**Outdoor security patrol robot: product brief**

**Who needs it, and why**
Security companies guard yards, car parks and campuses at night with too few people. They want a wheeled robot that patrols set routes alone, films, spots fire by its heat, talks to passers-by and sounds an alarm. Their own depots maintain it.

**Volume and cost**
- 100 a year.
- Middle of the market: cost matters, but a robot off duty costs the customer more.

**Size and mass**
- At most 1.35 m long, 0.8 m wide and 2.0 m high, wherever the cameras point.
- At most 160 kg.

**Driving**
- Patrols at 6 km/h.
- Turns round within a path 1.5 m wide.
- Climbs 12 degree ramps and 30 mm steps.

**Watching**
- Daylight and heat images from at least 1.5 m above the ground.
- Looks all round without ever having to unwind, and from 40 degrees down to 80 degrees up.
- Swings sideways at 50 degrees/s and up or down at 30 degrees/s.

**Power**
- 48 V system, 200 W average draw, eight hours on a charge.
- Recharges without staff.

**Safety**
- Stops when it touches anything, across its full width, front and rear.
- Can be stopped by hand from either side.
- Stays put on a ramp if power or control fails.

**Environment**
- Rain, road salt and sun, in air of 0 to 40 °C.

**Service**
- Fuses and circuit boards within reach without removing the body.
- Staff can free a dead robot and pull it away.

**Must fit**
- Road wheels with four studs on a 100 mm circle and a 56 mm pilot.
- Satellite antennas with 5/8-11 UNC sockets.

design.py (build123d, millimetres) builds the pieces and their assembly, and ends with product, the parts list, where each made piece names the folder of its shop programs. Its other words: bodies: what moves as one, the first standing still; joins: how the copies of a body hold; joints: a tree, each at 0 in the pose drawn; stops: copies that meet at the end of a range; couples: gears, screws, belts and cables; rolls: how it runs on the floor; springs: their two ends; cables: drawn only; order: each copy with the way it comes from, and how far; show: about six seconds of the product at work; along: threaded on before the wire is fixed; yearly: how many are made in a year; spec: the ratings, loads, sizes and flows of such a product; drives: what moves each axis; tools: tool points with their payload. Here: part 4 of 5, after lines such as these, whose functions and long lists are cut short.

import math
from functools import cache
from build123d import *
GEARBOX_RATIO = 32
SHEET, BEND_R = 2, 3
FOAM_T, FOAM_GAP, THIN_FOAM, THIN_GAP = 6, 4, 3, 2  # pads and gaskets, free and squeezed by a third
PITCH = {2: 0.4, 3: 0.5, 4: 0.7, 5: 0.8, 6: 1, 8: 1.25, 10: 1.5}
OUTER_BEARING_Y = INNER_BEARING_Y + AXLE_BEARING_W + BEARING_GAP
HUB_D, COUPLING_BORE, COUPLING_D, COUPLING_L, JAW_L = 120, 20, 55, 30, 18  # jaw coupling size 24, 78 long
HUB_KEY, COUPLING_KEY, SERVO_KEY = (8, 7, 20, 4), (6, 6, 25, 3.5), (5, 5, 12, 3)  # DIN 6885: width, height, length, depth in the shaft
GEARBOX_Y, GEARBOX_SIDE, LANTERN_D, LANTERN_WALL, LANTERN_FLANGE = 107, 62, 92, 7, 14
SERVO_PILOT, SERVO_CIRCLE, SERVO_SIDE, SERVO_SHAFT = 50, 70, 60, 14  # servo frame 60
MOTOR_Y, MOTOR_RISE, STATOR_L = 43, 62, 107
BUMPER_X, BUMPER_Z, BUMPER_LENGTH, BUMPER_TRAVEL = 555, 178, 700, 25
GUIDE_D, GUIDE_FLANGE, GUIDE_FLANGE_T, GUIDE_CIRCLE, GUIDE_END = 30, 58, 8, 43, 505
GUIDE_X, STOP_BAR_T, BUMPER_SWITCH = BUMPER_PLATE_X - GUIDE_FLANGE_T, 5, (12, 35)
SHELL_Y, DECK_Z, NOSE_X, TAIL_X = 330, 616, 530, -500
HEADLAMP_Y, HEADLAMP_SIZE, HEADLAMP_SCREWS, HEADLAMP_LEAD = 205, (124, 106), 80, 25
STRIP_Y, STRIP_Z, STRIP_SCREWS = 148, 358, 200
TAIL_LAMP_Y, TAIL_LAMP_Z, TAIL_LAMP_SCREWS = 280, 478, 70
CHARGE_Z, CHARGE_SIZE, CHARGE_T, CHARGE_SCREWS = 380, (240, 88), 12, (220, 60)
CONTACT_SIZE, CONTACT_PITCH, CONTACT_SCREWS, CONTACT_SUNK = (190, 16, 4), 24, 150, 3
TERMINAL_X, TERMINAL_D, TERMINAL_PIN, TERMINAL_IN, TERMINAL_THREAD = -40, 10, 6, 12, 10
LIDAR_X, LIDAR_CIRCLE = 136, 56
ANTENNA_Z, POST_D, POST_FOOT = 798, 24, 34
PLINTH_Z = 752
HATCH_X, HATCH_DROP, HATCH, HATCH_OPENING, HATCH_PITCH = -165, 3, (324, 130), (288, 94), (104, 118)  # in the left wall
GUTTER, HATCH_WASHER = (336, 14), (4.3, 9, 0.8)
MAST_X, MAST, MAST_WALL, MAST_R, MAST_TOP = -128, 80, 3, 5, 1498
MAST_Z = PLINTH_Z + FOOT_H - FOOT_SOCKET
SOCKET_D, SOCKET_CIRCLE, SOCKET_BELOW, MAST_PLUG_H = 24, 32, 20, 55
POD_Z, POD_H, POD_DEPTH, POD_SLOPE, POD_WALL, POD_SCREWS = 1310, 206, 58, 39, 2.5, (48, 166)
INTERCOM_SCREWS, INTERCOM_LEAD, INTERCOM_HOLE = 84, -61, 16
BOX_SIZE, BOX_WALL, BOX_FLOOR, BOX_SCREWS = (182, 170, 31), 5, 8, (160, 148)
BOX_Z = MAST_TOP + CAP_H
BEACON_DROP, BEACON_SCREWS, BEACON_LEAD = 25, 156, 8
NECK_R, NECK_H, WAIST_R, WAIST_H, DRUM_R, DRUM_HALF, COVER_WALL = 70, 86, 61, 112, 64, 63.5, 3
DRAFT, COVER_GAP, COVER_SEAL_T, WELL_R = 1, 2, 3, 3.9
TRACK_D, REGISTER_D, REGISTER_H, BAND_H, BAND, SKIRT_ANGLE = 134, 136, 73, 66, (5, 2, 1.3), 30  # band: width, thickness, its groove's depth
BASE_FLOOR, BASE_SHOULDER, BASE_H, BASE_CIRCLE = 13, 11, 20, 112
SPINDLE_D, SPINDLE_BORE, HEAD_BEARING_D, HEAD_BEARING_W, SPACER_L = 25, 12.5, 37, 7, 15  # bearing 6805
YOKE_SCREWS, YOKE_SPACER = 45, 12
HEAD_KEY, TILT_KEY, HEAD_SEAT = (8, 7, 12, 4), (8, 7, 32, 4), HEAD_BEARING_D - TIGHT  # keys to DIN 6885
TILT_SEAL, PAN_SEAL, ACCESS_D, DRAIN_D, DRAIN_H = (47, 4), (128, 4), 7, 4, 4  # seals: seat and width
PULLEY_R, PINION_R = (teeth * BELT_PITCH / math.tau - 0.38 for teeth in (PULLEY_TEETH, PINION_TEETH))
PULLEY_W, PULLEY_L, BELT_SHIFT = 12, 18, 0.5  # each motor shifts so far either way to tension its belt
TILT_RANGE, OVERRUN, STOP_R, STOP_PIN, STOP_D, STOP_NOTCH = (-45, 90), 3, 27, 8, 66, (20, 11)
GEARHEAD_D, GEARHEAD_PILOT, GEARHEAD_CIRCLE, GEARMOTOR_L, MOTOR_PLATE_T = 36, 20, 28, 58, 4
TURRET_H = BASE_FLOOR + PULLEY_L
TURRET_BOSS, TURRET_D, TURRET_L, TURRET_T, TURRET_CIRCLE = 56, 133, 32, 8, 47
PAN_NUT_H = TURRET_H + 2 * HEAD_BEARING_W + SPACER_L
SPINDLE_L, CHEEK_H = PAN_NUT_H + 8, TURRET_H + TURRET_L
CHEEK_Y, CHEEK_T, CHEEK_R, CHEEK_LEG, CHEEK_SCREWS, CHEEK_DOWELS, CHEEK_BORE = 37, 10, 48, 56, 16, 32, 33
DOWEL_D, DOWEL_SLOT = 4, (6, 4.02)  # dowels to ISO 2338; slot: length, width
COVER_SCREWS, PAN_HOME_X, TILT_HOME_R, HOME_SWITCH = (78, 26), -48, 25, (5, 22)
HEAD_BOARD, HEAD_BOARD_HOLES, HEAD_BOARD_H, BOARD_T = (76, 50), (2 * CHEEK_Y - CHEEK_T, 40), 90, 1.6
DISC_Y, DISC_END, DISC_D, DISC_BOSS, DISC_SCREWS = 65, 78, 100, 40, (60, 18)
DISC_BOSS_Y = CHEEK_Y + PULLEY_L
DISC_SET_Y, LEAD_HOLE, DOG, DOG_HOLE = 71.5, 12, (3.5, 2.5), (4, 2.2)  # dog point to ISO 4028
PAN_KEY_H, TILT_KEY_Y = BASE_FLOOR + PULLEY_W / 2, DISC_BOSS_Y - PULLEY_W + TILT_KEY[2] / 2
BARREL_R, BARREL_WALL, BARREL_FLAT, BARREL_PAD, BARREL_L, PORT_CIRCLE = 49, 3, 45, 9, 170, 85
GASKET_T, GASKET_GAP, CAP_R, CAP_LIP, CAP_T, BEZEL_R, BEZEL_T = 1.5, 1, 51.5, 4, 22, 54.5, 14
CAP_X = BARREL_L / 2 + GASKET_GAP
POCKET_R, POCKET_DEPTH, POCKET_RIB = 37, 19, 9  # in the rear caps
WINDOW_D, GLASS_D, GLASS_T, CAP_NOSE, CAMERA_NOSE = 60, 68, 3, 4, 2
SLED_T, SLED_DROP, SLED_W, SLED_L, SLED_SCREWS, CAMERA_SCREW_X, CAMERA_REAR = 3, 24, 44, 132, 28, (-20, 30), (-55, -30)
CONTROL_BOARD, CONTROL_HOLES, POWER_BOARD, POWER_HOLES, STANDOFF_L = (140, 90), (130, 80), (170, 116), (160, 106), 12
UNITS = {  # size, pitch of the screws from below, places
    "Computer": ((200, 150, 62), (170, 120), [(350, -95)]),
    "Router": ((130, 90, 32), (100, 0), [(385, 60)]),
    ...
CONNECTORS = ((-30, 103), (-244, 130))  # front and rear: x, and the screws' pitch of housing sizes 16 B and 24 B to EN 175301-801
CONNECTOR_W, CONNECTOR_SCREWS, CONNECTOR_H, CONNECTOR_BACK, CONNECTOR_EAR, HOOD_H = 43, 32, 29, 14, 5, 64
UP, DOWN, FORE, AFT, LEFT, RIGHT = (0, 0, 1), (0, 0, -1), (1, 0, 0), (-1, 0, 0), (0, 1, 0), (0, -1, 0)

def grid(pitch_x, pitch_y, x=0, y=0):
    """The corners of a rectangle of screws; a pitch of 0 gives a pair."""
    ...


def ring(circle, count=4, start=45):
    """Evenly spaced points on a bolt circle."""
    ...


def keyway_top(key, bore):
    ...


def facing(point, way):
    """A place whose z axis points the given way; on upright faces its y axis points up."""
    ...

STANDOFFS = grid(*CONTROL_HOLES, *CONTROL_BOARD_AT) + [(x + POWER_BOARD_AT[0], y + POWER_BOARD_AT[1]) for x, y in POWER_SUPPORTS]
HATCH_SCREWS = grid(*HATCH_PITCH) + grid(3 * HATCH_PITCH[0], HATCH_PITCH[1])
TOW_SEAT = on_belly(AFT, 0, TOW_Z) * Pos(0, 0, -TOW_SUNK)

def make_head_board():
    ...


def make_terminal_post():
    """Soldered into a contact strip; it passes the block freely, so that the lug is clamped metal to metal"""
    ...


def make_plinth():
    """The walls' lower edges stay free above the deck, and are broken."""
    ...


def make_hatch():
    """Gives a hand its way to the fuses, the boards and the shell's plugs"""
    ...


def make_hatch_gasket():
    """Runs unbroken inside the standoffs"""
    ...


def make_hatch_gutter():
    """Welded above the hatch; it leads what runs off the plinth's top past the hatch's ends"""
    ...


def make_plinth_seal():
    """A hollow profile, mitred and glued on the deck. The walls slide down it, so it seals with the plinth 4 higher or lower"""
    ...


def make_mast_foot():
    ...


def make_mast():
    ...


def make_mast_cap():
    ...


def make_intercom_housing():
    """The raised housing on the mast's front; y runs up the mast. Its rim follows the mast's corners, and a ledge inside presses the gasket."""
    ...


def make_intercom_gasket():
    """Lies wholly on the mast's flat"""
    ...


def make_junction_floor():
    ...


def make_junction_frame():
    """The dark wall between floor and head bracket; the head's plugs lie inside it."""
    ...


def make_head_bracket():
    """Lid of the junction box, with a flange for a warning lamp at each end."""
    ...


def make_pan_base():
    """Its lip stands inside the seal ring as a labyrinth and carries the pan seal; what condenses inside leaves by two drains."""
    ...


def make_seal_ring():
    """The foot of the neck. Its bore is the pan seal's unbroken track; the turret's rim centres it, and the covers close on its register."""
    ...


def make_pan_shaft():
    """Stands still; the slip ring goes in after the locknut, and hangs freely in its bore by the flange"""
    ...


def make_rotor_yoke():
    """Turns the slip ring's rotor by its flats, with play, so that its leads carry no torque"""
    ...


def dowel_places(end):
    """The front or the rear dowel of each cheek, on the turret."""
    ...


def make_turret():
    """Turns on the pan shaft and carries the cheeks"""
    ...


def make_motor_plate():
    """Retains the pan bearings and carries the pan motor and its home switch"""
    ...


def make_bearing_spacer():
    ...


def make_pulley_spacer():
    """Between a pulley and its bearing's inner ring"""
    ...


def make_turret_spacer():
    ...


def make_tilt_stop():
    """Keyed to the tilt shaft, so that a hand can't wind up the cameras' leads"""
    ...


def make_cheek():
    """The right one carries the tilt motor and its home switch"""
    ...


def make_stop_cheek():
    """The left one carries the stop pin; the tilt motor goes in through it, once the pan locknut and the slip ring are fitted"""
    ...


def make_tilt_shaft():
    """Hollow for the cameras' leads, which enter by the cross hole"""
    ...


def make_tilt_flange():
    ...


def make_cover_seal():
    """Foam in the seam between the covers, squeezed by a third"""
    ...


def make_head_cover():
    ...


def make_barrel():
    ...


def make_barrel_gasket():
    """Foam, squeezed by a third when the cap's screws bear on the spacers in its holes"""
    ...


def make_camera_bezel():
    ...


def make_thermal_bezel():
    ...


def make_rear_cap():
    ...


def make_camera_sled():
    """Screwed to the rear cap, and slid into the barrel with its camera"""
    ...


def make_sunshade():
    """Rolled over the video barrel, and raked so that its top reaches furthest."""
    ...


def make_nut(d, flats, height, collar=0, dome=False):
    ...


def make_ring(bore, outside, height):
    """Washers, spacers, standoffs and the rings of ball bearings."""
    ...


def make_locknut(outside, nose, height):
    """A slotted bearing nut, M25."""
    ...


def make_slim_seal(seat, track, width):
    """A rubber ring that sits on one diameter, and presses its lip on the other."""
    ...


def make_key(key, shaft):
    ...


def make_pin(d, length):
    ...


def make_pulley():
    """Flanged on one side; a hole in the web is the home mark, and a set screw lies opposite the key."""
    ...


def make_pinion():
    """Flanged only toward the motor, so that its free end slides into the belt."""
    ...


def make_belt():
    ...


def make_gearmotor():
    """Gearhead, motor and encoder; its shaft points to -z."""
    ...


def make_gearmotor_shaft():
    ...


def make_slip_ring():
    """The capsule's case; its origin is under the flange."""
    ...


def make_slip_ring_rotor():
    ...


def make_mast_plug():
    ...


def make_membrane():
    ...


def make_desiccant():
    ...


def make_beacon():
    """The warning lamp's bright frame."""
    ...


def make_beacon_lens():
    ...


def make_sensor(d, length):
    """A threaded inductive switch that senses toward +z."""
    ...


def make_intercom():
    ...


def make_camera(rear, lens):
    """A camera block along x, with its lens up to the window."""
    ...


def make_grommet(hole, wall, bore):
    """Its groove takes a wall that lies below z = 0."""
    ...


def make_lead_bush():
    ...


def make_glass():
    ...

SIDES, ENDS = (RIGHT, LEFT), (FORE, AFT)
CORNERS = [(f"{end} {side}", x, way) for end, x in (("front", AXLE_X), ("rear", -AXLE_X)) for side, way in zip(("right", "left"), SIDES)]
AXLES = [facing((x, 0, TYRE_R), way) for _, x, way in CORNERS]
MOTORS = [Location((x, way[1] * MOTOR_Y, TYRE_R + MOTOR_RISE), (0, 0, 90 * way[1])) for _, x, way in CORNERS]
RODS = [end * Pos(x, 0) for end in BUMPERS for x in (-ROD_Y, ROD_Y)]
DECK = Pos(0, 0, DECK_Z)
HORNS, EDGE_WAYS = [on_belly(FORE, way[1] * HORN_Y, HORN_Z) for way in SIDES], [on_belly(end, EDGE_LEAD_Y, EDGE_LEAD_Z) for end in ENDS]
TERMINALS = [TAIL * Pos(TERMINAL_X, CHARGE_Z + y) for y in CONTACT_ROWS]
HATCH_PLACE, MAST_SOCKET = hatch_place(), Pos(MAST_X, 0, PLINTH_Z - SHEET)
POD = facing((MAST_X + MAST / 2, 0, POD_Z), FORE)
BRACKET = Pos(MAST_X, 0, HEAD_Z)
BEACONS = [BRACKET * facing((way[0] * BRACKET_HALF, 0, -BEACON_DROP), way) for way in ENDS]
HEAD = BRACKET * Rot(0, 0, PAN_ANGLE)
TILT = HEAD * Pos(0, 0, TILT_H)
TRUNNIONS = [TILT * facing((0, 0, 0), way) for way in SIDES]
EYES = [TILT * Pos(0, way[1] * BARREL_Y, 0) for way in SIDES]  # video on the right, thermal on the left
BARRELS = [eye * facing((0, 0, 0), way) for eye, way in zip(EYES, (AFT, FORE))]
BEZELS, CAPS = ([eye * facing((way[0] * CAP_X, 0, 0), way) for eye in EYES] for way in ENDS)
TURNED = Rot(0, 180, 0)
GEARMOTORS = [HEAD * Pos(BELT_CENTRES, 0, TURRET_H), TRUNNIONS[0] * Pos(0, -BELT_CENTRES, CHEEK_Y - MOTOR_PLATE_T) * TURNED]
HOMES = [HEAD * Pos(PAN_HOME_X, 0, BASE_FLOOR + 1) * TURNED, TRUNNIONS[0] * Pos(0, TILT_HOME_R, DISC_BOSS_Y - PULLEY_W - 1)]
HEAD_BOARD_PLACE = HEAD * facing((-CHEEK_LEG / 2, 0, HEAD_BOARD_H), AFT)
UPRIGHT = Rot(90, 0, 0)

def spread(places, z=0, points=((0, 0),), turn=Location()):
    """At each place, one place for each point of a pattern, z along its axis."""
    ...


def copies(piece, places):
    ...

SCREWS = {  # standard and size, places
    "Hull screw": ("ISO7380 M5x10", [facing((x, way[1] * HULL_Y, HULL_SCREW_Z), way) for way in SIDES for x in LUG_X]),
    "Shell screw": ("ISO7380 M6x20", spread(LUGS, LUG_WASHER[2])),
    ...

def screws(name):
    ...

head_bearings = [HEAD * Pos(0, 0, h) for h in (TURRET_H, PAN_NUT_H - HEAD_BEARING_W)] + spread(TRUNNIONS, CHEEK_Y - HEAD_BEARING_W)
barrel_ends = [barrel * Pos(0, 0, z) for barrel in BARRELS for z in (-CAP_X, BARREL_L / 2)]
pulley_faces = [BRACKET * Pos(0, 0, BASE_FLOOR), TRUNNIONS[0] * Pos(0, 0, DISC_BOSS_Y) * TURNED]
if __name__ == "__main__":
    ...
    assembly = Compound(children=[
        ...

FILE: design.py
        *copies(make_nut(4, 7, 3.2, 1.8), spread(SCREWS["Contact screw"][1], CONTACT_SUNK - CHARGE_T - CONTACT_SIZE[2], turn=TURNED)),  # Contact nut
        *copies(make_terminal_post(), spread(TERMINALS, CHARGE_T - CONTACT_SUNK)),  # Terminal post
        *copies(make_ring(5.3, 10, 1), spread(TERMINALS, -TERMINAL_IN - 1)),  # Cable lug
        *copies(make_ring(5.3, 11, 1.2), spread(TERMINALS, -TERMINAL_IN - 2.2)),  # Terminal washer
        *screws("Terminal screw"),  # Terminal screw
        *screws("Block screw"),  # Block screw
        Pos(0, 0, PLINTH_Z - SHEET) * make_plinth(),  # Plinth-1
        DECK * make_plinth_seal(),  # Plinth seal-1
        HATCH_PLACE * Pos(0, HATCH[1] / 2 + 2 * SHEET) * UPRIGHT * make_hatch_gutter(),  # Hatch gutter-1
        *copies(make_ring(4, 7.1, SHEET + FOAM_GAP), spread([HATCH_PLACE], -SHEET, HATCH_SCREWS)),  # Hatch standoff
        HATCH_PLACE * Pos(0, 0, (FOAM_GAP - FOAM_T) / 2) * make_hatch_gasket(),  # Hatch gasket-1
        HATCH_PLACE * Pos(0, 0, FOAM_GAP) * make_hatch(),  # Hatch-1
        *copies(make_ring(*HATCH_WASHER), spread([HATCH_PLACE], FOAM_GAP + SHEET, HATCH_SCREWS)),  # Hatch washer
        *screws("Hatch screw"),  # Hatch screw
        MAST_SOCKET * make_mast_plug(),  # Mast plug-1

        Pos(MAST_X, 0, PLINTH_Z) * make_mast_foot(),  # Mast foot-1
        Pos(MAST_X, 0, MAST_Z) * make_mast(),  # Mast-1
        Pos(MAST_X, 0, MAST_TOP) * make_mast_cap(),  # Mast cap-1
        *screws("Mast bolt"),  # Mast bolt
        POD * make_intercom(),  # Intercom-1
        *screws("Intercom screw"),  # Intercom screw
        POD * Pos(0, INTERCOM_LEAD) * make_grommet(INTERCOM_HOLE, MAST_WALL, 10),  # Intercom grommet-1
        POD * make_intercom_housing(),  # Intercom housing-1
        POD * Pos(0, 0, THIN_GAP - THIN_FOAM) * make_intercom_gasket(),  # Intercom gasket-1
        POD * Pos(0, 0, POD_DEPTH - POD_WALL) * make_membrane(),  # Sound membrane-1
        *screws("Housing screw"),  # Housing screw
        Pos(MAST_X, 0, BOX_Z) * make_junction_floor(),  # Junction floor-1
        Pos(MAST_X, 0, BOX_Z + BOX_FLOOR) * make_junction_frame(),  # Junction frame-1
        *copies(make_grommet(8, BOX_WALL, 4.2), [BRACKET * facing((way[0] * BOX_SIZE[0] / 2, 0, BEACON_LEAD - BEACON_DROP), way) for way in ENDS]),  # Lamp grommet
        *screws("Box screw"),  # Box screw
        BRACKET * make_head_bracket(),  # Head bracket-1
        *screws("Bracket screw"),  # Bracket screw
        *copies(make_beacon(), BEACONS),  # Warning lamp
        *copies(make_beacon_lens(), spread(BEACONS, 14)),  # Warning lens
        *screws("Beacon screw"),  # Beacon screw

        BRACKET * make_pan_base(),  # Pan base-1
        *screws("Base screw"),  # Base screw
        BRACKET * make_pan_shaft(),  # Pan shaft-1
        *screws("Pan shaft screw"),  # Pan shaft screw
        BRACKET * Pos(0, 0, BASE_H - PAN_SEAL[1] - 1) * make_slim_seal(PAN_SEAL[0] + 0.1, TRACK_D + 0.5, PAN_SEAL[1]),  # Pan seal-1
        HEAD * make_seal_ring(),  # Seal ring-1
        HEAD * Pos(0, 0, BAND_H) * make_ring(REGISTER_D - 2 * BAND[2], REGISTER_D + 2 * (BAND[1] - BAND[2]), BAND[0]),  # Neck band-1
        BRACKET * Pos(0, 0, SPINDLE_L) * make_slip_ring(),  # Slip ring-1
        HEAD * Pos(0, 0, SPINDLE_L) * make_slip_ring_rotor(),  # Slip ring rotor-1
        *screws("Slip ring screw"),  # Slip ring screw
        *copies(make_ring(3.2, 6, YOKE_SPACER), spread([HEAD], CHEEK_H, grid(YOKE_SCREWS, 0))),  # Yoke spacer
        HEAD * Pos(0, 0, CHEEK_H + YOKE_SPACER) * make_rotor_yoke(),  # Rotor yoke-1
        *screws("Yoke screw"),  # Yoke screw
        BRACKET * Pos(0, 0, PAN_KEY_H) * make_key(HEAD_KEY, SPINDLE_D),  # Head key-1
        *copies(make_key(TILT_KEY, SPINDLE_D), spread(TRUNNIONS, TILT_KEY_Y)),  # Tilt key
        *copies(make_pulley(), pulley_faces),  # Pulley
        *copies(make_pulley_spacer(), spread(pulley_faces, PULLEY_W)),  # Pulley spacer
        *screws("Pulley screw"),  # Pulley screw
        *copies(make_belt(), [HEAD * Pos(0, 0, BASE_FLOOR + 2), pulley_faces[1] * Location((0, 0, 2), (0, 0, -90))]),  # Belt
        *copies(make_pinion(), [GEARMOTORS[0] * Pos(0, 0, 1 - PULLEY_L), GEARMOTORS[1] * Pos(0, 0, 1 - PULLEY_L - MOTOR_PLATE_T)]),  # Pinion
        *copies(make_gearmotor(), GEARMOTORS),  # Gearmotor
        *copies(make_gearmotor_shaft(), GEARMOTORS),  # Gearmotor shaft
        *screws("Gearmotor screw"),  # Gearmotor screw
        *copies(make_ring(29.3, HEAD_BEARING_D, HEAD_BEARING_W), head_bearings),  # Head bearing outer
        *copies(make_ring(SPINDLE_D, 28.8, HEAD_BEARING_W), head_bearings),  # Head bearing inner
        HEAD * Pos(0, 0, TURRET_H + HEAD_BEARING_W) * make_bearing_spacer(),  # Bearing spacer-1
        HEAD * Pos(0, 0, TURRET_H + HEAD_BEARING_W) * make_turret_spacer(),  # Turret spacer-1
        BRACKET * Pos(0, 0, PAN_NUT_H) * make_locknut(32, 28.8, 7),  # Pan locknut-1
        HEAD * Pos(0, 0, TURRET_H) * make_turret(),  # Turret-1
        HEAD * Pos(0, 0, TURRET_H - MOTOR_PLATE_T) * make_motor_plate(),  # Motor plate-1
        *screws("Retainer screw"),  # Retainer screw
        *copies(make_sensor(*HOME_SWITCH), HOMES),  # Home switch
        *copies(make_nut(5, 8, 2.5), [HEAD * Pos(PAN_HOME_X, 0, TURRET_H), TRUNNIONS[0] * Pos(0, TILT_HOME_R, CHEEK_Y - CHEEK_T) * TURNED]),  # Home nut
        TRUNNIONS[0] * Pos(0, 0, CHEEK_Y) * make_cheek(),  # Cheek-1
        TRUNNIONS[1] * Pos(0, 0, CHEEK_Y) * make_stop_cheek(),  # Stop cheek-1
        *copies(make_pin(DOWEL_D, 16), spread([HEAD], CHEEK_H - TURRET_T, dowel_places(AFT) + dowel_places(FORE))),  # Cheek dowel
        TRUNNIONS[1] * Pos(-STOP_R, 0, CHEEK_Y - CHEEK_T) * make_pin(STOP_PIN, 20),  # Stop pin-1
        *screws("Cheek screw"),  # Cheek screw
        *copies(make_ring(3.2, 6, 4), spread([HEAD_BOARD_PLACE], 0, grid(*HEAD_BOARD_HOLES))),  # Board spacer
        HEAD_BOARD_PLACE * Pos(0, 0, 4) * make_head_board(),  # Head board-1
        *screws("Head board screw"),  # Head board screw
        *copies(make_head_cover(), [HEAD, HEAD * Rot(0, 0, 180)]),  # Head cover
        HEAD * Pos(0, COVER_SEAL_T - COVER_GAP / 2, 0) * UPRIGHT * make_cover_seal(),  # Cover seal-1
        *copies(make_slim_seal(TILT_SEAL[0] + 0.3, DISC_BOSS, TILT_SEAL[1]), spread(TRUNNIONS, DRUM_HALF, turn=TURNED)),  # Tilt seal
        *screws("Cover screw"),  # Cover screw
        *screws("Skirt screw"),  # Skirt screw

        TRUNNIONS[0] * make_tilt_shaft(),  # Tilt shaft-1
        TILT * Pos(0, 0, SPINDLE_D / 2) * make_lead_bush(),  # Lead bush-1
        TRUNNIONS[1] * Pos(0, 0, CHEEK_Y) * make_tilt_stop(),  # Tilt stop-1
        *copies(make_tilt_flange(), spread(TRUNNIONS, DISC_BOSS_Y)),  # Tilt flange
        *screws("Flange screw"),  # Flange screw
        *screws("Flange set screw"),  # Flange set screw
        *copies(make_barrel(), BARRELS),  # Barrel
        *copies(make_barrel_gasket(), spread(barrel_ends, (GASKET_GAP - GASKET_T) / 2)),  # Barrel gasket
        *copies(make_ring(3.2, 6, GASKET_GAP), spread(barrel_ends, 0, ring(PORT_CIRCLE))),  # Gasket spacer
        BEZELS[0] * make_camera_bezel(),  # Camera bezel-1
        BEZELS[1] * make_thermal_bezel(),  # Thermal bezel-1
        BEZELS[0] * Pos(0, 0, 8 - GLASS_T) * make_glass(),  # Camera window-1
        BEZELS[1] * Pos(0, 0, 8 - GLASS_T) * make_glass(),  # Thermal window-1
        *screws("Bezel screw"),  # Bezel screw
        *copies(make_rear_cap(), CAPS),  # Rear cap
        *copies(make_desiccant(), spread(CAPS, POCKET_DEPTH, [(0, POCKET_R - 14)])),  # Desiccant
        *screws("Cap screw"),  # Cap screw
        *copies(make_camera_sled(), [eye * Pos(-CAP_X, 0) for eye in EYES]),  # Camera sled
        *screws("Sled screw"),  # Sled screw
        EYES[0] * make_camera(CAMERA_REAR[0], 48),  # Video camera-1
        EYES[1] * make_camera(CAMERA_REAR[1], 44),  # Thermal camera-1
        *screws("Camera screw"),  # Camera screw
        EYES[0] * make_sunshade(),  # Sunshade-1
        *screws("Shade screw"),  # Shade screw
    ])


# ================================================================ product
WHITE, BLACK = "#eeeeea paint", "black paint"
STEEL, SHEET_ALLOY, BAR_ALLOY, PROFILE_ALLOY = "mild steel S235", "aluminium 5052-H32", "aluminium 6061-T6", "aluminium 6063-T6"
FOAM = "foam"  # closed-cell EPDM
MADE = [
    (STEEL, "dark grey paint", "Top rail, Lower rail, Cross tube, Floor tube, Drive plate, Bumper plate, Tow bracket, Tower post, Tower plate"),
    (STEEL, "zinc steel", "Battery strap, Stop bar, Inner spacer"),
    ("alloy steel 42CrMo4", "zinc steel", "Axle"),
    ("aluminium 7075-T6", "aluminium", "Wheel hub"),
    ("stainless steel 303", "stainless steel", "Bumper rod, Pan shaft"),
    ("stainless steel 304", "stainless steel", "Bumper spring, Tilt shaft, Bearing spacer, Turret spacer, Pulley spacer"),
    (SHEET_ALLOY, WHITE, "Hull side, Shell skin, Shell side, Front liner, Rear liner, Nose sill, Middle sill, Tail sill, Shell lug, Deck upstand"),
    (SHEET_ALLOY, WHITE, "Plinth, Hatch, Hatch gutter, Junction floor, Head bracket, Sunshade"),
    (SHEET_ALLOY, BLACK, "Belly pan, Battery door"),
    (SHEET_ALLOY, "aluminium", "Front tray, Rear tray, Battery tray, Connector panel, Loom rest, Camera sled, Motor plate, Rotor yoke, Hull shim, Lug shim"),
    (BAR_ALLOY, "aluminium", "Lantern, Bearing housing, Outer spacer, Turret, Cheek, Stop cheek, Tilt stop"),
    (BAR_ALLOY, WHITE, "Front post, Rear post, Mast foot, Mast, Mast cap, Pan base, Seal ring, Tilt flange, Camera bezel, Thermal bezel, Rear cap"),
    (BAR_ALLOY, "black aluminium", "Bumper guide"),
    (PROFILE_ALLOY, WHITE, "Deck beam, Deck stringer, Barrel"),
    ("aluminium 6063-T4", WHITE, "Right edge, Left edge"),
    (BAR_ALLOY, BLACK, "Junction frame, Bumper bar"),
    (FOAM, "black rubber", "Barrel gasket, Battery pad, Hatch gasket, Door gasket, Intercom gasket, Guide collar"),
    (FOAM, "#deded9 rubber", "Cover seal"),
    ("acetal (POM)", "black plastic", "Charging block"),
    ("ASA", "#4a4d57 plastic", "Lamp panel"),
    ("ASA", "#eeeeea plastic", "Head cover"),
    ("PA12", WHITE, "Intercom housing"),
    ("copper", "nickel", "Contact strip"),
    ("brass C360", "tin", "Terminal post"),
    ("FR4", "green plastic", "Control board, Power board, Head board"),
]


def thread(d, pitch, start, end, male=False):
    return {"male": male, "d": d, "pitch": pitch, "from": list(start), "to": list(end)}


def holes(d, points, z, depth):
    return [thread(d, PITCH[d], (x, y, z), (x, y, z + depth)) for x, y in points]


def bought(name, grams, finish="black plastic", threads=(), **more):
    return {"bought": name, "grams": grams, "finish": finish, **({"threads": list(threads)} if threads else {}), **more}

def unit(name, rating, grams, finish):
    return {name: bought(rating, grams, finish, holes(4, grid(*UNITS[name][1]), 0, 9))}


NECK = [thread(16, 1.5, (0, 0, 0), (0, 0, -16), True)]
SWITCH_NECK = [thread(22, 1, (0, 0, 0), (0, 0, -16), True)]
GEARBOX = "right-angle planetary gearbox, frame 60, 32:1, 45 N m rated, 80 N m peak"
SERVO = "brushless servo motor 48 V 400 W 1.27 N m 3000 rpm with 2 N m 24 V spring brake and 1024-line encoder"
GEARMOTOR = "DC servo gearmotor 36 mm 24 V 15 W 60:1 1.2 N m with encoder"
WHEEL = "alloy wheel 2.75 x 10, 4 x 100, with tubeless tyre 100/70-10"
LIDAR = "16-beam lidar 12 V 9 W IP67"
SLIP_RING = "capsule slip ring 12.5 mm, 18 circuits of 2 A, Ethernet"
BEACON = "LED warning lamp 12 V 6 W IP67"
FRONT_MODULES = "modular, plastic housing 16 B, keyed: 42 contacts of 5 A, two shielded data inserts, one coaxial"
REAR_MODULES = "modular, plastic housing 24 B, keyed: 2 contacts of 70 A, 3 of 40 A, 42 of 5 A, one shielded data insert, one coaxial"
PLANNED = {name: {"threads": [thread(16, 1.5, (0, 0, -3), (0, 0, -14), True), thread(15.88, 2.309, (0, 0, top + 4), (0, 0, top + 16), True)]}
           for name, top in (("Front post", ANTENNA_Z - DECK_Z), ("Rear post", ANTENNA_Z - PLINTH_Z))}
BOUGHT = {
    **{name: {"bought": size, "finish": "stainless steel"} for name, (size, _) in SCREWS.items()},
    "Flange set screw": bought("set screw with dog point ISO 4028 M5 x 12", 1.2, "stainless steel", [thread(5, 0.8, (0, 0, 0), (0, 0, DOG[1] - 12), True)],
                               material="stainless steel 304"),
    "Strap stud": {"bought": "STUD M6x16"}, "Strap nut": {"bought": "ISO7040 M6"}, "Standoff": {"bought": f"STANDOFF M3x{STANDOFF_L}"},
    "Hatch standoff": {"bought": "STANDOFF M4x6"}, "Hatch washer": {"bought": "NYLON M4"}, "Connector nut": {"bought": "CLINCH M4"},
    "Switch nut": {"bought": "ISO4035 M12x1"}, "Panel nut": {"bought": "ISO4035 M16x1.5"}, "Contact nut": {"bought": "ISO10511 M4"},
    "Hub nut": {"bought": "ISO10511 M16x1.5"}, "Wheel nut": {"bought": "DIN1587 M10", "finish": "chrome"},
    "Cheek dowel": {"bought": "ISO2338 4x16"}, "Stop pin": {"bought": "ISO2338 8x20"}, "Home nut": {"bought": "ISO4035 M5x0.5"},
    "Fan nut": {"bought": "ISO4032 M4"}, "Tow nut": {"bought": "ISO7040 M12"},
    "Axle bearing outer": {"bought": "BEARING 6205"}, "Axle bearing inner": {"bought": "BEARING 6205"},
    "Head bearing outer": {"bought": "BEARING 6805"}, "Head bearing inner": {"bought": "BEARING 6805"},
    "Rivet nut": bought("blind rivet nut M5, flat head", 2, "zinc steel", holes(5, [(0, 0)], 1, -12)),
    "Switch ring": bought("panel nut M22 x 1", 5, threads=[thread(22, 1, (0, 0, 0), (0, 0, 6))]),
    "Axle locknut": bought("bearing locknut KM5, self-locking, M25 x 1.5", 25, "steel", [thread(25, 1.5, (0, 0, 0), (0, 0, 7))]),
    "Pan locknut": bought("slim bearing locknut M25 x 1, self-locking", 15, "steel", [thread(25, 1, (0, 0, 0), (0, 0, 7))]),
    "Circlip": bought("circlip, retaining clip DIN 472 52 x 2", 8, "blackened steel", material="spring steel", flexible=True),
    "Lip seal": bought("shaft seal 30 x 42 x 7 NBR", 8, "black rubber", material="rubber NBR"),
    "Coupling key": bought("parallel key DIN 6885 A 6 x 6 x 25", 6, "steel"),
    "Hub key": bought("parallel key DIN 6885 A 8 x 7 x 20", 8, "steel"),
    "Head key": bought("parallel key DIN 6885 A 8 x 7 x 12", 5, "steel"),
    "Tilt key": bought("parallel key DIN 6885 A 8 x 7 x 32", 13, "steel"),
    "Tilt seal": bought("shaft seal 40 x 47 x 4 NBR", 3, "black rubber", material="rubber NBR"),
    "Pan seal": bought("rotary seal with outside lip 128 x 134 x 4 NBR", 4, "black rubber", material="rubber NBR"),
    "Neck band": bought("self-adhesive closed-cell EPDM foam tape 5 x 2", 0.7, "black rubber", material=FOAM),
    "Plinth seal": bought("hollow EPDM bulb seal 16 mm with adhesive foot, 1.8 m", 200, "black rubber", material="rubber EPDM"),
    "Sound membrane": bought("self-adhesive acoustic vent membrane 40 mm on polyester backing, IP67", 0.3, material="PET"),
    "Tow eye": bought("eye bolt with shoulder DIN 580 M12, 340 kg", 180, "zinc steel", [thread(12, 1.75, (0, 0, -2), (0, 0, -20.5), True)]),
    "Front socket": bought(f"panel socket, {FRONT_MODULES}", 120, "grey plastic", holes(4, grid(CONNECTORS[0][1], 0), CONNECTOR_H, -13)),
    "Rear socket": bought(f"panel socket, {REAR_MODULES}", 180, "grey plastic", holes(4, grid(CONNECTORS[1][1], 0), CONNECTOR_H, -13)),
    "Front plug": bought(f"cable plug, {FRONT_MODULES}", 150, "grey plastic"), "Rear plug": bought(f"cable plug, {REAR_MODULES}", 220, "grey plastic"),
    "Antenna coupler": bought("TNC bulkhead coupler, M16 neck, 50 ohm", 25, "nickel", NECK),
    "Tie mount": bought("screw-on cable tie mount with M4 insert", 2, threads=holes(4, [(0, 0)], 0, 6.5), material="PA6"),
    "Vent": bought("hooded breather vent M16 with membrane, IP66", 35, threads=NECK, material="PA6"),
    "Desiccant": bought("silica gel capsule 20 x 14", 4, "white plastic"),
    "Cable lug": bought("ring terminal M5 for 4 mm2, tinned copper", 0.5, "tin", material="copper"),
    "Terminal washer": bought("conical spring washer DIN 6796 5.3 x 11 x 1.2", 0.7, "zinc steel", material="spring steel"),
    "Mast socket": bought("circular panel socket, 32 pins of 5 A, Ethernet, IP67", 60, "nickel", [thread(SOCKET_D, 1, (0, 0, 8), (0, 0, 20), True)]),
    "Mast plug": bought("circular cable plug, 32 pins of 5 A, Ethernet, IP67", 70, "nickel", [thread(SOCKET_D, 1, (0, 0, 10), (0, 0, 20))]),
    "Bumper strip": bought("contact safety edge 30 x 18 x 700, EPDM, 8k2, IP67", 255, "black rubber", material="rubber EPDM"),
    "Coupling hub": bought("jaw coupling hub, size 24, 30 long, bore 20 with keyway", 185, "aluminium",
                           [thread(6, 1, (0, COUPLING_D / 2, COUPLING_L / 2 + 4), (0, keyway_top(COUPLING_KEY, COUPLING_BORE), COUPLING_L / 2 + 4))]),
    "Coupling spider": bought("jaw coupling spider, size 24, 98 Shore A, 60 N m", 18, "red plastic", material="TPU"),
    "Gearbox": bought(GEARBOX, 1500, "aluminium", holes(5, ring(SERVO_CIRCLE), 0, -12) + [
        thread(5, 0.8, (x, MOTOR_RISE, MOTOR_Y - GEARBOX_Y + z), (x, MOTOR_RISE - 14, MOTOR_Y - GEARBOX_Y + z)) for x, z in ring(SERVO_CIRCLE)]),
    "Gearbox output": bought(GEARBOX, 400, "steel"), "Gearbox input": bought(GEARBOX, 120, "steel"),
    "Wheel motor": bought(SERVO, 1400, BLACK), "Wheel rotor": bought(SERVO, 500, "steel"),
    "Rim": bought(WHEEL, 1650, "chrome", material="aluminium A356"), "Tyre": bought(WHEEL, 2000, "black rubber", material="rubber NR"),
    "Hub washer": bought("hardened washer DIN 6340 17 x 35 x 5", 29, "blackened steel", material="steel C45"),
    "Shell washer": bought("thick washer DIN 7349 6.4 x 17 x 3", 4.6, "stainless steel", material="stainless steel 304"),
    "Hub cap": bought("snap-on hub cap 56 mm", 20, material="PP"),
    "Pulley": bought("timing pulley HTD 3M, 64 teeth, bore 25 with keyway 8 and set screw", 75, "aluminium",
                     [thread(4, 0.7, (0, -PULLEY_R, PULLEY_W / 2), (0, -SPINDLE_D / 2, PULLEY_W / 2))]),
    "Pinion": bought("timing pulley HTD 3M, 18 teeth, D bore 6", 6, "aluminium"),
    "Belt": bought("timing belt HTD 228-3M-9", 5, "black rubber", material="rubber CR"),
    "Gearmotor": bought(GEARMOTOR, 250, "steel", holes(3, ring(GEARHEAD_CIRCLE), 0, 6)), "Gearmotor shaft": bought(GEARMOTOR, 7, "steel"),
    "Slip ring": bought(SLIP_RING, 14), "Slip ring rotor": bought(SLIP_RING, 6),
    "Home switch": bought("inductive switch M5 x 0.5, 24 V, NPN, 1.5 mm on all metals", 3, "stainless steel", [thread(5, 0.5, (0, 0, 0), (0, 0, -HOME_SWITCH[1]), True)]),
    "Bumper switch": bought("inductive safety switch M12 x 1, 24 V, 4 mm, two channels", 20, "stainless steel", [thread(12, 1, (0, 0, 0), (0, 0, -BUMPER_SWITCH[1]), True)]),
    "Grommet": bought("cable grommet 19 x 25 x 2", 2.5, "black rubber", material="rubber EPDM"),
    "Intercom grommet": bought("cable grommet 10 x 16 x 3", 1.5, "black rubber", material="rubber EPDM"),
    "Lamp grommet": bought("cable grommet 4 x 8 x 5", 0.6, "black rubber", material="rubber EPDM"),
    "Bar grommet": bought("cable grommet 3 x 8 x 5", 0.6, "black rubber", material="rubber EPDM"),
    "Edge grommet": bought("cable grommet 3 x 8 x 2", 0.4, "black rubber", material="rubber EPDM"),
    "Slot grommet": bought("oval cable grommet 80 x 36 x 3", 4, "black rubber", material="rubber EPDM"),
    "Guide bush": bought("PTFE-lined bronze bush 16 x 18 x 15", 6, "bronze", material="sintered bronze"),
    "Rod wiper": bought("wiper seal 16 x 22 x 3 NBR, for a closed groove", 0.6, "black rubber", material="rubber NBR", flexible=True),
    "Gasket spacer": bought("stainless spacer 3.2 x 6 x 1", 0.16, "stainless steel", material="stainless steel 304"),
    "Door spacer": bought("aluminium spacer 5.3 x 12 x 5", 1.2, "aluminium", material=BAR_ALLOY),
    "Lead bush": bought("nylon cable bush 9.5 x 12", 0.4, material="PA6"),
    "Board spacer": bought("nylon spacer 3.2 x 6 x 4", 0.1, "white plastic", material="PA6"),
    "Yoke spacer": bought("nylon spacer 3.2 x 6 x 12", 0.3, "white plastic", material="PA6"),
    "Battery": bought("LiFePO4 battery 48 V 40 Ah with handles, protection board, charge gauge on CAN, thermistor, 60 A fuse and a charge port switched by its pilot lead",
                      19000, "#24509a paint"),
    **unit("Motor driver", "dual brushless servo driver 48 V 2 x 20 A with CAN, two-channel safe torque off, direction inhibits and a brake output", 650, BLACK),
    **unit("Contactor", "DC contactor 48 V 100 A with mirror contact, coil 24 V", 350, "black plastic"),
    **unit("Safety relay", "configurable safety relay 24 V, six two-channel inputs, muting and feedback, six safe outputs of 4 A", 330, "yellow plastic"),
    **unit("Precharge unit", "precharge relay 48 V with 47 ohm 25 W resistor, coil 24 V", 90, "aluminium"),
    **unit("Brake terminal", "diode terminal block 24 V 5 A, three feeds, four outputs with suppressors", 80, "grey plastic"),
    **unit("Brake relay", "watchdog relay 24 V 3 A, 200 ms, two enable inputs, two force-guided contacts in series with feedback", 140, "grey plastic"),
    **unit("Amplifier", "class D audio amplifier 12 V 20 W, bridged with boost, 15 W into 8 ohm", 110, "aluminium"),
    **unit("Fuse block", "fuse block 58 V with two 7.5 A fuses and a 100 A negative busbar", 150, "black plastic"),
    **unit("Computer", "fanless computer 24 V 45 W", 1900, "aluminium"),
    **unit("Router", "mobile router with four Ethernet ports 12 V 6 W", 400, "dark grey paint"),
    **unit("Satellite receiver", "dual-antenna RTK satellite receiver 12 V 3 W", 200, "grey paint"),
    **unit("Inertial unit", "inertial unit 5 V 0.5 W", 55, "orange paint"),
    **unit("Converter 24 V", "DC-DC converter 48 V to 24 V 8 A", 280, "aluminium"),
    **unit("Converter 12 V", "DC-DC converter 48 V to 12 V 12 A", 280, "aluminium"),
    "Siren": bought("siren 12 V 20 W IP66", 180, threads=NECK), "Loudspeaker": bought("horn loudspeaker 8 ohm 15 W IP66", 180, threads=NECK),
    "Headlamp": bought("LED headlamp, blue, 12 V 10 W IP67", 230, "#7f9cff plastic", holes(4, grid(HEADLAMP_SCREWS, 0), 0, 9)),
    "Light strip": bought("LED light strip, white, 12 V 3 W IP67", 60, "#fff0f6 plastic", holes(4, grid(STRIP_SCREWS, 0), 0, 9)),
    "Tail lamp": bought("LED tail lamp, red, 12 V 3 W IP67", 130, "#d01824 plastic", holes(4, grid(0, TAIL_LAMP_SCREWS), 0, 9)),
    "Side lamp": bought("LED side lamp, amber, 12 V 1 W IP67", 30, "#ffae2a plastic", NECK),
    "Warning lamp": bought(BEACON, 160, "chrome"), "Warning lens": bought(BEACON, 50, "#9a7a7c plastic", material="PC"),
    "Sonar": bought("ultrasonic range sensor with CAN, 12 V 0.3 W IP67", 20, threads=NECK),
    "Driving camera": bought("wide-angle USB camera 5 V 1 W IP67", 30, threads=NECK),
    "Whip antenna": bought("mobile network whip antenna", 40, "grey plastic", NECK),
    "Power button": bought("push button switch 24 V 1 A IP67", 40, "chrome", NECK),
    "Release switch": bought("key switch, spring return, 24 V 3 A IP67", 35, "chrome", NECK),
    "Rescue socket": bought("panel socket with cap, 24 V 3 A IP67", 20, threads=NECK),
    "Stop button": bought("emergency stop switch 22 mm, two break contacts 24 V 3 A", 70, "red plastic", SWITCH_NECK),
    "Isolator": bought("battery isolator switch 48 V 100 A", 150, "black plastic", SWITCH_NECK),
    "Satellite antenna": bought("satellite antenna 130 mm, 5/8-11 UNC", 260, "white plastic", [thread(15.88, 2.309, (0, 0, 0), (0, 0, 18))]),
    "Lidar": bought(LIDAR, 650, "#15162a paint", holes(4, ring(LIDAR_CIRCLE), 0, 9)), "Lidar window": bought(LIDAR, 70, "#1c3fb4 plastic", material="PC"),
    "Fan": bought("fan 80 x 25, 12 V 2 W", 80),
    "Fan filter": bought("louvred fan filter 80 mm", 25),
    "Intercom": bought("network intercom with microphone 12 V 3 W", 150),
    "Video camera": bought("30 x zoom network camera block 12 V 5 W", 300, threads=holes(4, [(x, 0) for x in CAMERA_SCREW_X], -SLED_DROP, 9)),
    "Thermal camera": bought("thermal network camera 384 x 288, 12 V 3 W", 220, threads=holes(4, [(x, 0) for x in CAMERA_SCREW_X], -SLED_DROP, 9)),
    "Camera window": bought("coated glass disc 68 x 3, dark tint", 27, "#0c0c12 plastic", material="glass"),
    "Thermal window": bought("coated germanium disc 68 x 3", 58, "#0c0c12 plastic", material="glass"),
}


def n(name, *numbers):
    return [f"{name}-{k}" for k in numbers]


def lot(name, k, count=1):
    """The k-th set of so many copies, counted from 0."""
    return n(name, *range(k * count + 1, (k + 1) * count + 1))


def each(name):
    return lot(name, 0, len(SCREWS[name][1]))


def firsts(k, names):
    return [f"{name}-{k + 1}" for name in names.split(", ")]


def joined(how, one, others):
    return [[one, other, how] for other in others]


def point(place, x=0, y=0, z=0):
    return [round(v, 3) for v in (place * Pos(x, y, z)).position]


def toward(place, way=UP):
    return [round(b - a, 6) for a, b in zip(place.position, (place * Pos(way)).position)]


def back(way):
    return [-v for v in way]


def put(names, way, travel=60):
    return {"put": [names] if isinstance(names, str) else names, "from": list(way), "travel": travel}


def led(names, *moves):
    """A step with several straight moves (way, length), from the place outward."""
    return {"put": [names] if isinstance(names, str) else names, "path": [[v * length for v in way] for way, length in moves]}


def group(name, first, *steps):
    return {"group": name, "steps": [{"put": [first] if isinstance(first, str) else first}, *steps]}


def bearing(name, k):
    return [f"{name} bearing outer-{k}", f"{name} bearing inner-{k}"]


HEAD_FORE, HEAD_SIDES = toward(HEAD, FORE), [toward(side) for side in TRUNNIONS]
bodies, joints, joins, couples, drives, stops, springs = {"frame": []}, [], [], [], [], [], []

# The frame is MIG welded, the hull, shell and mast TIG welded. Screws and plain nuts are set with medium threadlocker.
# Lamps, sensors and switches come with their sealing washers. Posts, lidar, charging block and strips, mast foot,
# junction box, tow eye, and the barrels' flanges and screws are bedded in sealant.
# The body is rainproof by laps, gaskets and drains, not watertight, so all three boards are varnished. The hatch opens on the fuses and boards.
# With the robot on stands and a jack under the belly's door, ten screws let the battery down until its plug is in the open.
# The mast comes off by its four bolts and one plug, then the plinth by its antenna's plug; two plugs and eight screws free the shell, which keeps its leads.
# The slack that lets the mast's and the shell's plugs be drawn is left out
order = [{"put": ["Top rail-1"]}, put(n("Cross tube", 1, 2, 3, 4), LEFT), put("Top rail-2", LEFT), put(lot("Drive plate", 0, 4), DOWN),
         put("Lower rail-1", DOWN), put("Lower rail-2", DOWN), put(n("Floor tube", 1, 2) + n("Bumper plate", 1, 2), DOWN, 120),
         put("Tow bracket-1", AFT), put("Tower post-1", UP), put("Tower plate-1", UP),
         put(lot("Rivet nut", 0, 8), UP), put(lot("Rivet nut", 2, 4), RIGHT), put(n("Rivet nut", *range(13, 23)), DOWN), put("Mast socket-1", UP), put(each("Socket screw"), UP),
         group("hull", "Belly pan-1", put("Hull side-1", RIGHT), put("Hull side-2", LEFT), put(lot("Guide collar", 0, 4), UP, 350)),
         put("@hull", DOWN, 370), put(lot("Hull shim", 0, 8), UP, 220), put("Tow eye-1", toward(TOW_SEAT)), led("Tow nut-1", (toward(TOW_SEAT, DOWN), 30), (UP, 350))]
joins += joined("weld", "Tower post-1", ["Cross tube-2", "Cross tube-3", "Tower plate-1"]) + [["Bumper plate-2", "Tow bracket-1", "weld"]]
joins += joined("weld", "Belly pan-1", n("Hull side", 1, 2)) + joined("glue", "Belly pan-1", lot("Guide collar", 0, 4)) + joined("crimp", "Tower post-1", lot("Rivet nut", 2, 4))
for k, out in enumerate(SIDES):
    plates, mouth = n("Drive plate", k + 1, k + 3), toward(HORNS[k])
    joins += joined("weld", f"Top rail-{k + 1}", n("Cross tube", 1, 2, 3, 4) + plates) + joined("weld", f"Lower rail-{k + 1}", plates)
    joins += joined("weld", f"Floor tube-{k + 1}", lot("Drive plate", 1 - k, 2) + n("Lower rail", 1, 2))
    joins += joined("crimp", f"Lower rail-{k + 1}", lot("Rivet nut", 4 + k, 3)) + joined("crimp", f"Floor tube-{k + 1}", lot("Rivet nut", 9 + k, 2))
    joins += joined("weld", f"Bumper plate-{k + 1}", lot("Drive plate", k, 2)) + joined("crimp", f"Top rail-{k + 1}", n("Rivet nut", *range(k + 1, 9, 2)))
    order += [put(f"Grommet-{k + 1}", out), put(lot("Hull screw", k, 4), out), put(f"Vent-{k + 1}", out), led(f"Panel nut-{k + 1}", (back(out), 55), (UP, 150)),
              led(lot("Tie mount", k, 2), (back(out), 40), (UP, 300)), put(lot("Tie screw", k, 2), out), put(f"Edge grommet-{k + 1}", toward(EDGE_WAYS[k])),
              put(("Loudspeaker-1", "Siren-1")[k], mouth), led(f"Panel nut-{k + 12}", (back(mouth), 70), (UP, 250))]

for k, (name, out) in enumerate(zip(("front bumper", "rear bumper"), ENDS)):
    bar, strip, stop, grommet = firsts(k, "Bumper bar, Bumper strip, Stop bar, Bar grommet")
    rods, guides, coils = (lot(piece, k, 2) for piece in ("Bumper rod", "Bumper guide", "Bumper spring"))
    bodies[name] = [bar, strip, stop, grommet, *rods, *lot("Bar screw", k, 2), *lot("Stop screw", k, 2)]
    joints.append({"name": name, "type": "slide", "on": "frame", "moves": name, "at": point(RODS[2 * k], z=GUIDE_END), "axis": back(out), "range": [0, BUMPER_TRAVEL]})
    stops += [{"joint": name, "at": 0, "between": [stop, guides[0]]}, {"joint": name, "at": BUMPER_TRAVEL, "between": [rods[0], guides[0]]}]
    springs += [{"copy": coil, "from": ["frame", point(rod, z=GUIDE_END)], "to": [name, point(rod, z=BUMPER_X)]} for coil, rod in zip(coils, RODS[2 * k:])]
    joins.append([bar, strip, "glue"])
    for number, guide in enumerate(guides, 2 * k):
        inner, outer = lot("Guide bush", number, 2)
        middle = toward(RODS[number], (FORE, AFT)[number % 2])
        joins += joined("press", guide, [inner, outer, f"Rod wiper-{number + 1}"])
        order += [group(f"guide {number + 1}", guide, put(inner, back(out)), put(outer, out), put(f"Rod wiper-{number + 1}", out)), led(f"@guide {number + 1}", (back(out), 141), (middle, 30), (UP, 350)),
                  led(lot("Guide screw", number, 3), (back(out), 60), (middle, 30), (UP, 350))]
    order += [led(f"Bumper switch-{k + 1}", (back(out), 70), (UP, 350)), led(f"Switch nut-{k + 1}", (back(out), 30), (UP, 350)),
              group(name, bar, put([*rods, grommet], back(out)), put(lot("Bar screw", k, 2), out), put(strip, out), put(coils, back(out), 220)), put("@" + name, out, 220),
              led(stop, (back(out), 30), (UP, 350)), led(lot("Stop screw", k, 2), (back(out), 40), (UP, 350))]

for k, (corner, x, out) in enumerate(CORNERS):
    wheel, rotor, inward = f"{corner} wheel", f"{corner} rotor", back(out)
    axle, housing, hub, lantern = firsts(k, "Axle, Bearing housing, Wheel hub, Lantern")
    jaws_in, jaws_out = lot("Coupling hub", k, 2)
    bodies[wheel] = firsts(k, "Axle, Inner spacer, Axle locknut, Coupling key, Coupling spider, Gearbox output, Hub key, Wheel hub, Hub washer, Hub nut, Hub cap, Rim, Tyre")
    bodies[wheel] += [jaws_in, jaws_out, *lot("Coupling screw", k, 2), *lot("Axle bearing inner", k, 2), *lot("Wheel stud", k, 4), *lot("Wheel nut", k, 4)]
    bodies[rotor] = firsts(k, "Wheel rotor, Gearbox input")
    joints += [{"name": wheel, "type": "hinge", "on": "frame", "moves": wheel, "at": point(AXLES[k], z=OUTER_BEARING_Y), "axis": LEFT},
               {"name": rotor, "type": "hinge", "on": "frame", "moves": rotor, "at": point(MOTORS[k]), "axis": UP}]
    couples.append({"follows": rotor, "drive": wheel, "ratio": GEARBOX_RATIO * out[1], "between": firsts(k, "Gearbox input, Gearbox output"), "unit": True})
    drives.append({"joint": wheel, "by": firsts(k, "Wheel motor, Wheel rotor"), "rated": 36, "peak": 60, "speed": 560, "brake": True})
    joins += joined("press", housing, lot("Axle bearing outer", k, 2) + firsts(k, "Lip seal")) + joined("press", axle, lot("Axle bearing inner", k, 2))
    joins.append([hub, f"Hub cap-{k + 1}", "snap"])
    joins.append([*bodies[rotor], "press"])  # the motor's shaft is keyed, and gripped by the gearbox's own clamp collar
    order += [
        group(f"{corner} drive", firsts(k, "Gearbox, Gearbox output, Gearbox input"), put(firsts(k, "Wheel motor, Wheel rotor"), UP), put(lot("Motor screw", k, 4), UP, 160),
              put(lantern, out), put(lot("Gearbox screw", k, 4), out, 110), put(jaws_in, out, 100), put(f"Coupling screw-{2 * k + 1}", UP), put(f"Coupling spider-{k + 1}", out, 80)),
        led(f"@{corner} drive", (inward, 7), (UP, 90), (ENDS[k // 2], 70), (inward, 25), (UP, 400)), put(lot("Lantern screw", k, 2), out),
        group(f"{corner} hub", housing, put(bearing("Axle", 2 * k + 2), inward, 100), put(firsts(k, "Outer spacer, Inner spacer"), inward, 90),
              put(bearing("Axle", 2 * k + 1), inward), put(f"Circlip-{k + 1}", inward), put(f"Lip seal-{k + 1}", out), put(axle, out, 140),
              put(f"Axle locknut-{k + 1}", inward), put(firsts(k, "Coupling key, Hub key"), UP), put(jaws_out, inward), put(f"Coupling screw-{2 * k + 2}", UP)),
        put(f"@{corner} hub", out, 100), put(lot("Housing bolt", k, 4), out, 140),
        group(f"{corner} flange", hub, put(lot("Wheel stud", k, 4), inward)), put(f"@{corner} flange", out, 70),
        put(f"Hub washer-{k + 1}", out), put(f"Hub nut-{k + 1}", out)]

joins += joined("press", "Front tray-1", lot("Standoff", 0, len(STANDOFFS))) + joined("press", "Connector panel-1", lot("Connector nut", 0, 8))
order += [
    group("rear tray", "Rear tray-1", put(n("Motor driver", 1, 2) + firsts(0, "Contactor, Precharge unit, Safety relay, Fuse block"), UP), put(each("Rear unit screw"), DOWN),
          put(n("Slot grommet", 2, 3), UP)),
    group("front tray", "Front tray-1", put(lot("Standoff", 0, len(STANDOFFS)), DOWN),
          put(firsts(0, "Computer, Router, Satellite receiver, Inertial unit, Converter 24 V, Converter 12 V, Amplifier, Brake terminal, Brake relay, Control board, Power board"), UP),
          put(each("Front unit screw"), DOWN), put(each("Board screw"), UP), put("Slot grommet-1", UP)),
    put("@rear tray", UP), put("@front tray", UP), put(lot("Loom rest", 0, 8), UP), put(each("Tray screw"), UP),
    group("connector panel", "Connector panel-1", put(lot("Connector nut", 0, 8), RIGHT), put(firsts(0, "Front socket, Rear socket, Antenna coupler"), LEFT),
          put(each("Connector screw"), LEFT), put("Panel nut-20", RIGHT)),
    put("@connector panel", RIGHT), put(each("Panel screw"), RIGHT)]

shell = []
for k, (edge, out) in enumerate(zip(("Right edge-1", "Left edge-1"), SIDES)):
    side, front, rear = firsts(k, "Shell side, Front liner, Rear liner")
    nose_sill, middle_sill, tail_sill = floors = firsts(k, "Nose sill, Middle sill, Tail sill")
    joins += joined("weld", "Shell skin-1", [nose_sill, tail_sill])
    joins += joined("weld", edge, ["Shell skin-1", side]) + joined("weld", side, [front, rear, middle_sill])
    joins += joined("weld", front, lot("Shell lug", 2 * k, 2)) + joined("weld", rear, lot("Shell lug", 2 * k + 1, 2))
    shell += [put(edge, out), put(side, out), put([front, rear], DOWN, 200), put(floors, DOWN, 200), put(lot("Shell lug", k, 4), DOWN, 200)]
joins += joined("weld", "Shell skin-1", ["Deck beam-1", *n("Deck stringer", 1, 2, 3), *n("Deck upstand", 1, 2)]) + [["Shell skin-1", "Plinth seal-1", "glue"]]
joins += joined("press", "Plinth-1", lot("Hatch standoff", 0, 8)) + [["Plinth-1", "Hatch gutter-1", "weld"], ["Hatch-1", "Hatch gasket-1", "glue"]]
joins += [[*firsts(k, "Contact strip, Terminal post"), "solder"] for k in range(len(TERMINALS))]
HATCH_OUT = toward(HATCH_PLACE)
order += [
    group("hatch", "Hatch-1", put("Hatch gasket-1", back(HATCH_OUT))),
    group("plinth", "Plinth-1", put("Hatch gutter-1", HATCH_OUT), led(lot("Hatch standoff", 0, 8), (back(HATCH_OUT), 20), (DOWN, 160)),
          put("Rear post-1", UP), put("Panel nut-11", DOWN, 160), put("Satellite antenna-2", UP)),
    *(group(f"contact {k}", f"Contact strip-{k}", put(f"Terminal post-{k}", FORE)) for k in (1, 2, 3)),
    group("charging block", "Charging block-1", *(put(f"@contact {k}", AFT) for k in (1, 2, 3)), put(each("Contact screw"), AFT), put(lot("Contact nut", 0, 6), FORE),
          put(lot("Cable lug", 0, 3), FORE), put(lot("Terminal washer", 0, 3), FORE), put(each("Terminal screw"), FORE)),
    group("shell", "Shell skin-1", put("Deck beam-1", DOWN, 400), put(n("Deck stringer", 1, 2, 3), DOWN, 400), put("Deck upstand-1", UP), put("Deck upstand-2", UP), *shell,
          put(["Side lamp-1", "Sonar-1"], RIGHT), led(n("Panel nut", 3, 5), (LEFT, 140), (DOWN, 300)),
          put(["Side lamp-2", "Sonar-2"], LEFT), led(n("Panel nut", 4, 6), (RIGHT, 140), (DOWN, 300)),
          put(["Lamp panel-1", "Sonar-3", "Driving camera-1", *n("Light strip", 1, 2)], FORE), put(n("Headlamp", 1, 2), FORE),
          led(each("Light strip screw")[1:3] + n("Panel nut", 7, 8), (AFT, 30), (DOWN, 300)),
          led(lot("Headlamp screw", 0, 2) + ["Light strip screw-1"], (AFT, 13), (LEFT, 140), (DOWN, 300)),
          led(lot("Headlamp screw", 1, 2) + ["Light strip screw-4"], (AFT, 13), (RIGHT, 140), (DOWN, 300)),
          put(["@charging block"], AFT), put([*n("Tail lamp", 1, 2), *n("Fan filter", 1, 2), *n("Sonar", 4, 5), "Driving camera-2"], AFT),
          put(firsts(0, "Isolator, Power button, Release switch, Rescue socket"), AFT),
          led(each("Block screw") + n("Panel nut", *range(14, 20)) + ["Switch ring-1"], (FORE, 70), (DOWN, 300)),
          put(n("Fan", 1, 2), FORE), put(each("Fan screw"), AFT), put(lot("Fan nut", 0, 8), FORE),
          led(lot("Tail lamp screw", 0, 2), (FORE, 70), (RIGHT, 140), (DOWN, 300)), led(lot("Tail lamp screw", 1, 2), (FORE, 70), (LEFT, 140), (DOWN, 300)),
          put("Plinth seal-1", UP), put(["Lidar-1", "Lidar window-1"], UP), put(["Whip antenna-1", "Front post-1", *n("Stop button", 1, 2)], UP),
          put(each("Lidar screw") + ["Panel nut-10"], DOWN, 400), led(["Panel nut-9", "Switch ring-2"], (DOWN, 60), (LEFT, 140), (DOWN, 400)),
          led("Switch ring-3", (DOWN, 60), (RIGHT, 140), (DOWN, 400)), put("Satellite antenna-1", UP)),
    put("@shell", UP, 520), *(led(lot("Lug shim", k, 4), (DOWN, 46), (out, 150)) for k, out in enumerate(SIDES)),
    *(put(lot(name, k, 4), out, 150) for k, out in enumerate(SIDES) for name in ("Shell washer", "Shell screw")),
    led(firsts(0, "Front plug, Rear plug"), (LEFT, 100), (UP, 120)), put(each("Plug screw"), LEFT, 80)]
for k, (_, _, out) in enumerate(CORNERS):
    order += [put(firsts(k, "Rim, Tyre"), out, 120), put(lot("Wheel nut", k, 4), out), put(f"Hub cap-{k + 1}", out)]

joins += joined("weld", "Mast-1", ["Mast foot-1", "Mast cap-1"]) + joined("glue", "Intercom housing-1", firsts(0, "Intercom gasket, Sound membrane"))
order += [
    group("intercom housing", "Intercom housing-1", put("Sound membrane-1", AFT, 80), put("Intercom gasket-1", AFT)),
    group("mast", "Mast foot-1", put("Mast-1", UP), put("Mast cap-1", UP), led(n("Tie mount", 5, 6), (AFT, 33), (DOWN, 250)), put(n("Tie screw", 5, 6), FORE),
          put(firsts(0, "Intercom, Intercom grommet"), FORE), put(each("Intercom screw"), FORE), put("@intercom housing", FORE, 80), put(each("Housing screw"), FORE, 80)),
    put("@plinth", UP, 150), put("@hatch", HATCH_OUT), put(lot("Hatch washer", 0, 8), HATCH_OUT), put(each("Hatch screw"), HATCH_OUT),
    put("Mast plug-1", UP), put("@mast", UP, 80), put(each("Mast bolt"), UP),
    put("Junction floor-1", UP), put(each("Box screw"), UP), put("Junction frame-1", UP),
    put("Lamp grommet-1", FORE), put("Lamp grommet-2", AFT)]

bodies["turret"] = [*firsts(0, "Turret, Turret spacer, Motor plate, Head board, Stop pin, Cover seal, Slip ring rotor, Rotor yoke, Cheek, Stop cheek, Seal ring, Neck band"),
                    *lot("Head bearing outer", 0, 4), *lot("Board spacer", 0, 4), *lot("Cheek dowel", 0, 4),
                    *(copy for name in ("Gearmotor", "Belt", "Home switch", "Home nut", "Head cover", "Tilt seal", "Yoke spacer") for copy in n(name, 1, 2)),
                    *(copy for name in ("Retainer", "Gearmotor", "Cheek", "Head board", "Cover", "Skirt", "Yoke") for copy in each(name + " screw"))]
bodies["cameras"] = [*firsts(0, "Tilt shaft, Lead bush, Tilt stop, Camera bezel, Thermal bezel, Camera window, Thermal window, Video camera, Thermal camera, Sunshade"),
                     *firsts(1, "Pulley, Pulley spacer"), *n("Head bearing inner", 3, 4), *lot("Barrel gasket", 0, 4), *lot("Gasket spacer", 0, 16),
                     *(copy for name in ("Tilt key", "Tilt flange", "Barrel", "Rear cap", "Desiccant", "Camera sled") for copy in n(name, 1, 2)),
                     *(copy for name in ("Pulley", "Flange", "Flange set", "Bezel", "Cap", "Sled", "Camera", "Shade") for copy in each(name + " screw"))]
joints += [{"name": "pan", "type": "hinge", "on": "frame", "moves": "turret", "at": point(HEAD, z=TURRET_H), "axis": UP},
           {"name": "tilt", "type": "hinge", "on": "turret", "moves": "cameras", "at": point(TILT), "axis": HEAD_SIDES[0], "range": list(TILT_RANGE)}]
for k, (axis, speed, way) in enumerate((("pan", 60, UP), ("tilt", 40, HEAD_SIDES[0]))):
    motor = f"{axis} motor"
    bodies[motor] = firsts(k, "Gearmotor shaft, Pinion")
    joints.append({"name": motor, "type": "hinge", "on": "turret", "moves": motor, "at": point(GEARMOTORS[k]), "axis": way})
    couples.append({"follows": motor, "drive": axis, "between": firsts(k, "Pinion, Pulley"), "belt": f"Belt-{k + 1}"})
    drives.append({"joint": axis, "by": firsts(k, "Gearmotor, Gearmotor shaft"), "rated": 3.6, "peak": 5, "speed": speed})
    joins += [[*bodies[motor], "glue"], [("Cheek-1", "Stop cheek-1")[k], f"Head bearing outer-{k + 3}", "press"]]  # the pinion: a flat, and retaining compound
# The head's bearings are tight in their housings and slide on their shafts, where the locknut or the flanges hold them.
joins += joined("press", "Turret-1", n("Head bearing outer", 1, 2))
joins += joined("press", "Cheek-1", n("Cheek dowel", 1, 3)) + joined("press", "Stop cheek-1", n("Cheek dowel", 2, 4) + ["Stop pin-1"])
joins += [["Pan base-1", "Pan seal-1", "glue"], ["Seal ring-1", "Neck band-1", "glue"]]
joins += [["Camera bezel-1", "Camera window-1", "glue"], ["Thermal bezel-1", "Thermal window-1", "glue"], ["Tilt shaft-1", "Lead bush-1", "glue"], ["Head cover-1", "Cover seal-1", "glue"]]
order += [group("right cover", "Head cover-1", put("Cover seal-1", HEAD_SIDES[1]), put("Tilt seal-1", HEAD_SIDES[0])),
          group("left cover", "Head cover-2", put("Tilt seal-2", HEAD_SIDES[1]))]
# The cameras' leads are drawn through the tilt shaft before the covers go on. Each barrel goes on with its rear open, and its camera is plugged in there.
head = []
for k, (kind, camera, out) in enumerate(zip(("Camera", "Thermal"), ("Video camera-1", "Thermal camera-1"), HEAD_SIDES)):
    fore, aft, (front, rear) = HEAD_FORE, back(HEAD_FORE), ((0, 1), (3, 2))[k]
    joins += [[*firsts(k, "Head cover, Tilt seal"), "press"], [*firsts(k, "Rear cap, Desiccant"), "glue"]]
    order += [
        group(f"{kind} bezel", f"{kind} bezel-1", put(f"{kind} window-1", aft)),
        group(f"{kind} sled", f"Rear cap-{k + 1}", put(f"Desiccant-{k + 1}", fore), put(f"Camera sled-{k + 1}", fore), put(lot("Sled screw", k, 2), fore),
              put(camera, UP), put(lot("Camera screw", k, 2), DOWN)),
        group(f"{kind} barrel", f"Barrel-{k + 1}", put(f"Tilt flange-{k + 1}", back(out)), put(lot("Flange screw", k, 4), back(out)),
              put(f"Barrel gasket-{front + 1}", fore), put(lot("Gasket spacer", front, 4), fore), put(f"@{kind} bezel", fore), put(lot("Bezel screw", k, 4), fore))]
    head += [put(("@right cover", "@left cover")[k], out, 100), put(lot("Cover screw", k, 4), out),
             *(put(screw, toward(place)) for screw, place in zip(lot("Skirt screw", k, 2), SCREWS["Skirt screw"][1][2 * k:])),
             put(f"@{kind} barrel", out), put(f"Flange set screw-{k + 1}", DOWN, 45),
             put(f"Barrel gasket-{rear + 1}", aft), put(lot("Gasket spacer", rear, 4), aft), put(f"@{kind} sled", aft, 200), put(lot("Cap screw", k, 4), aft)]
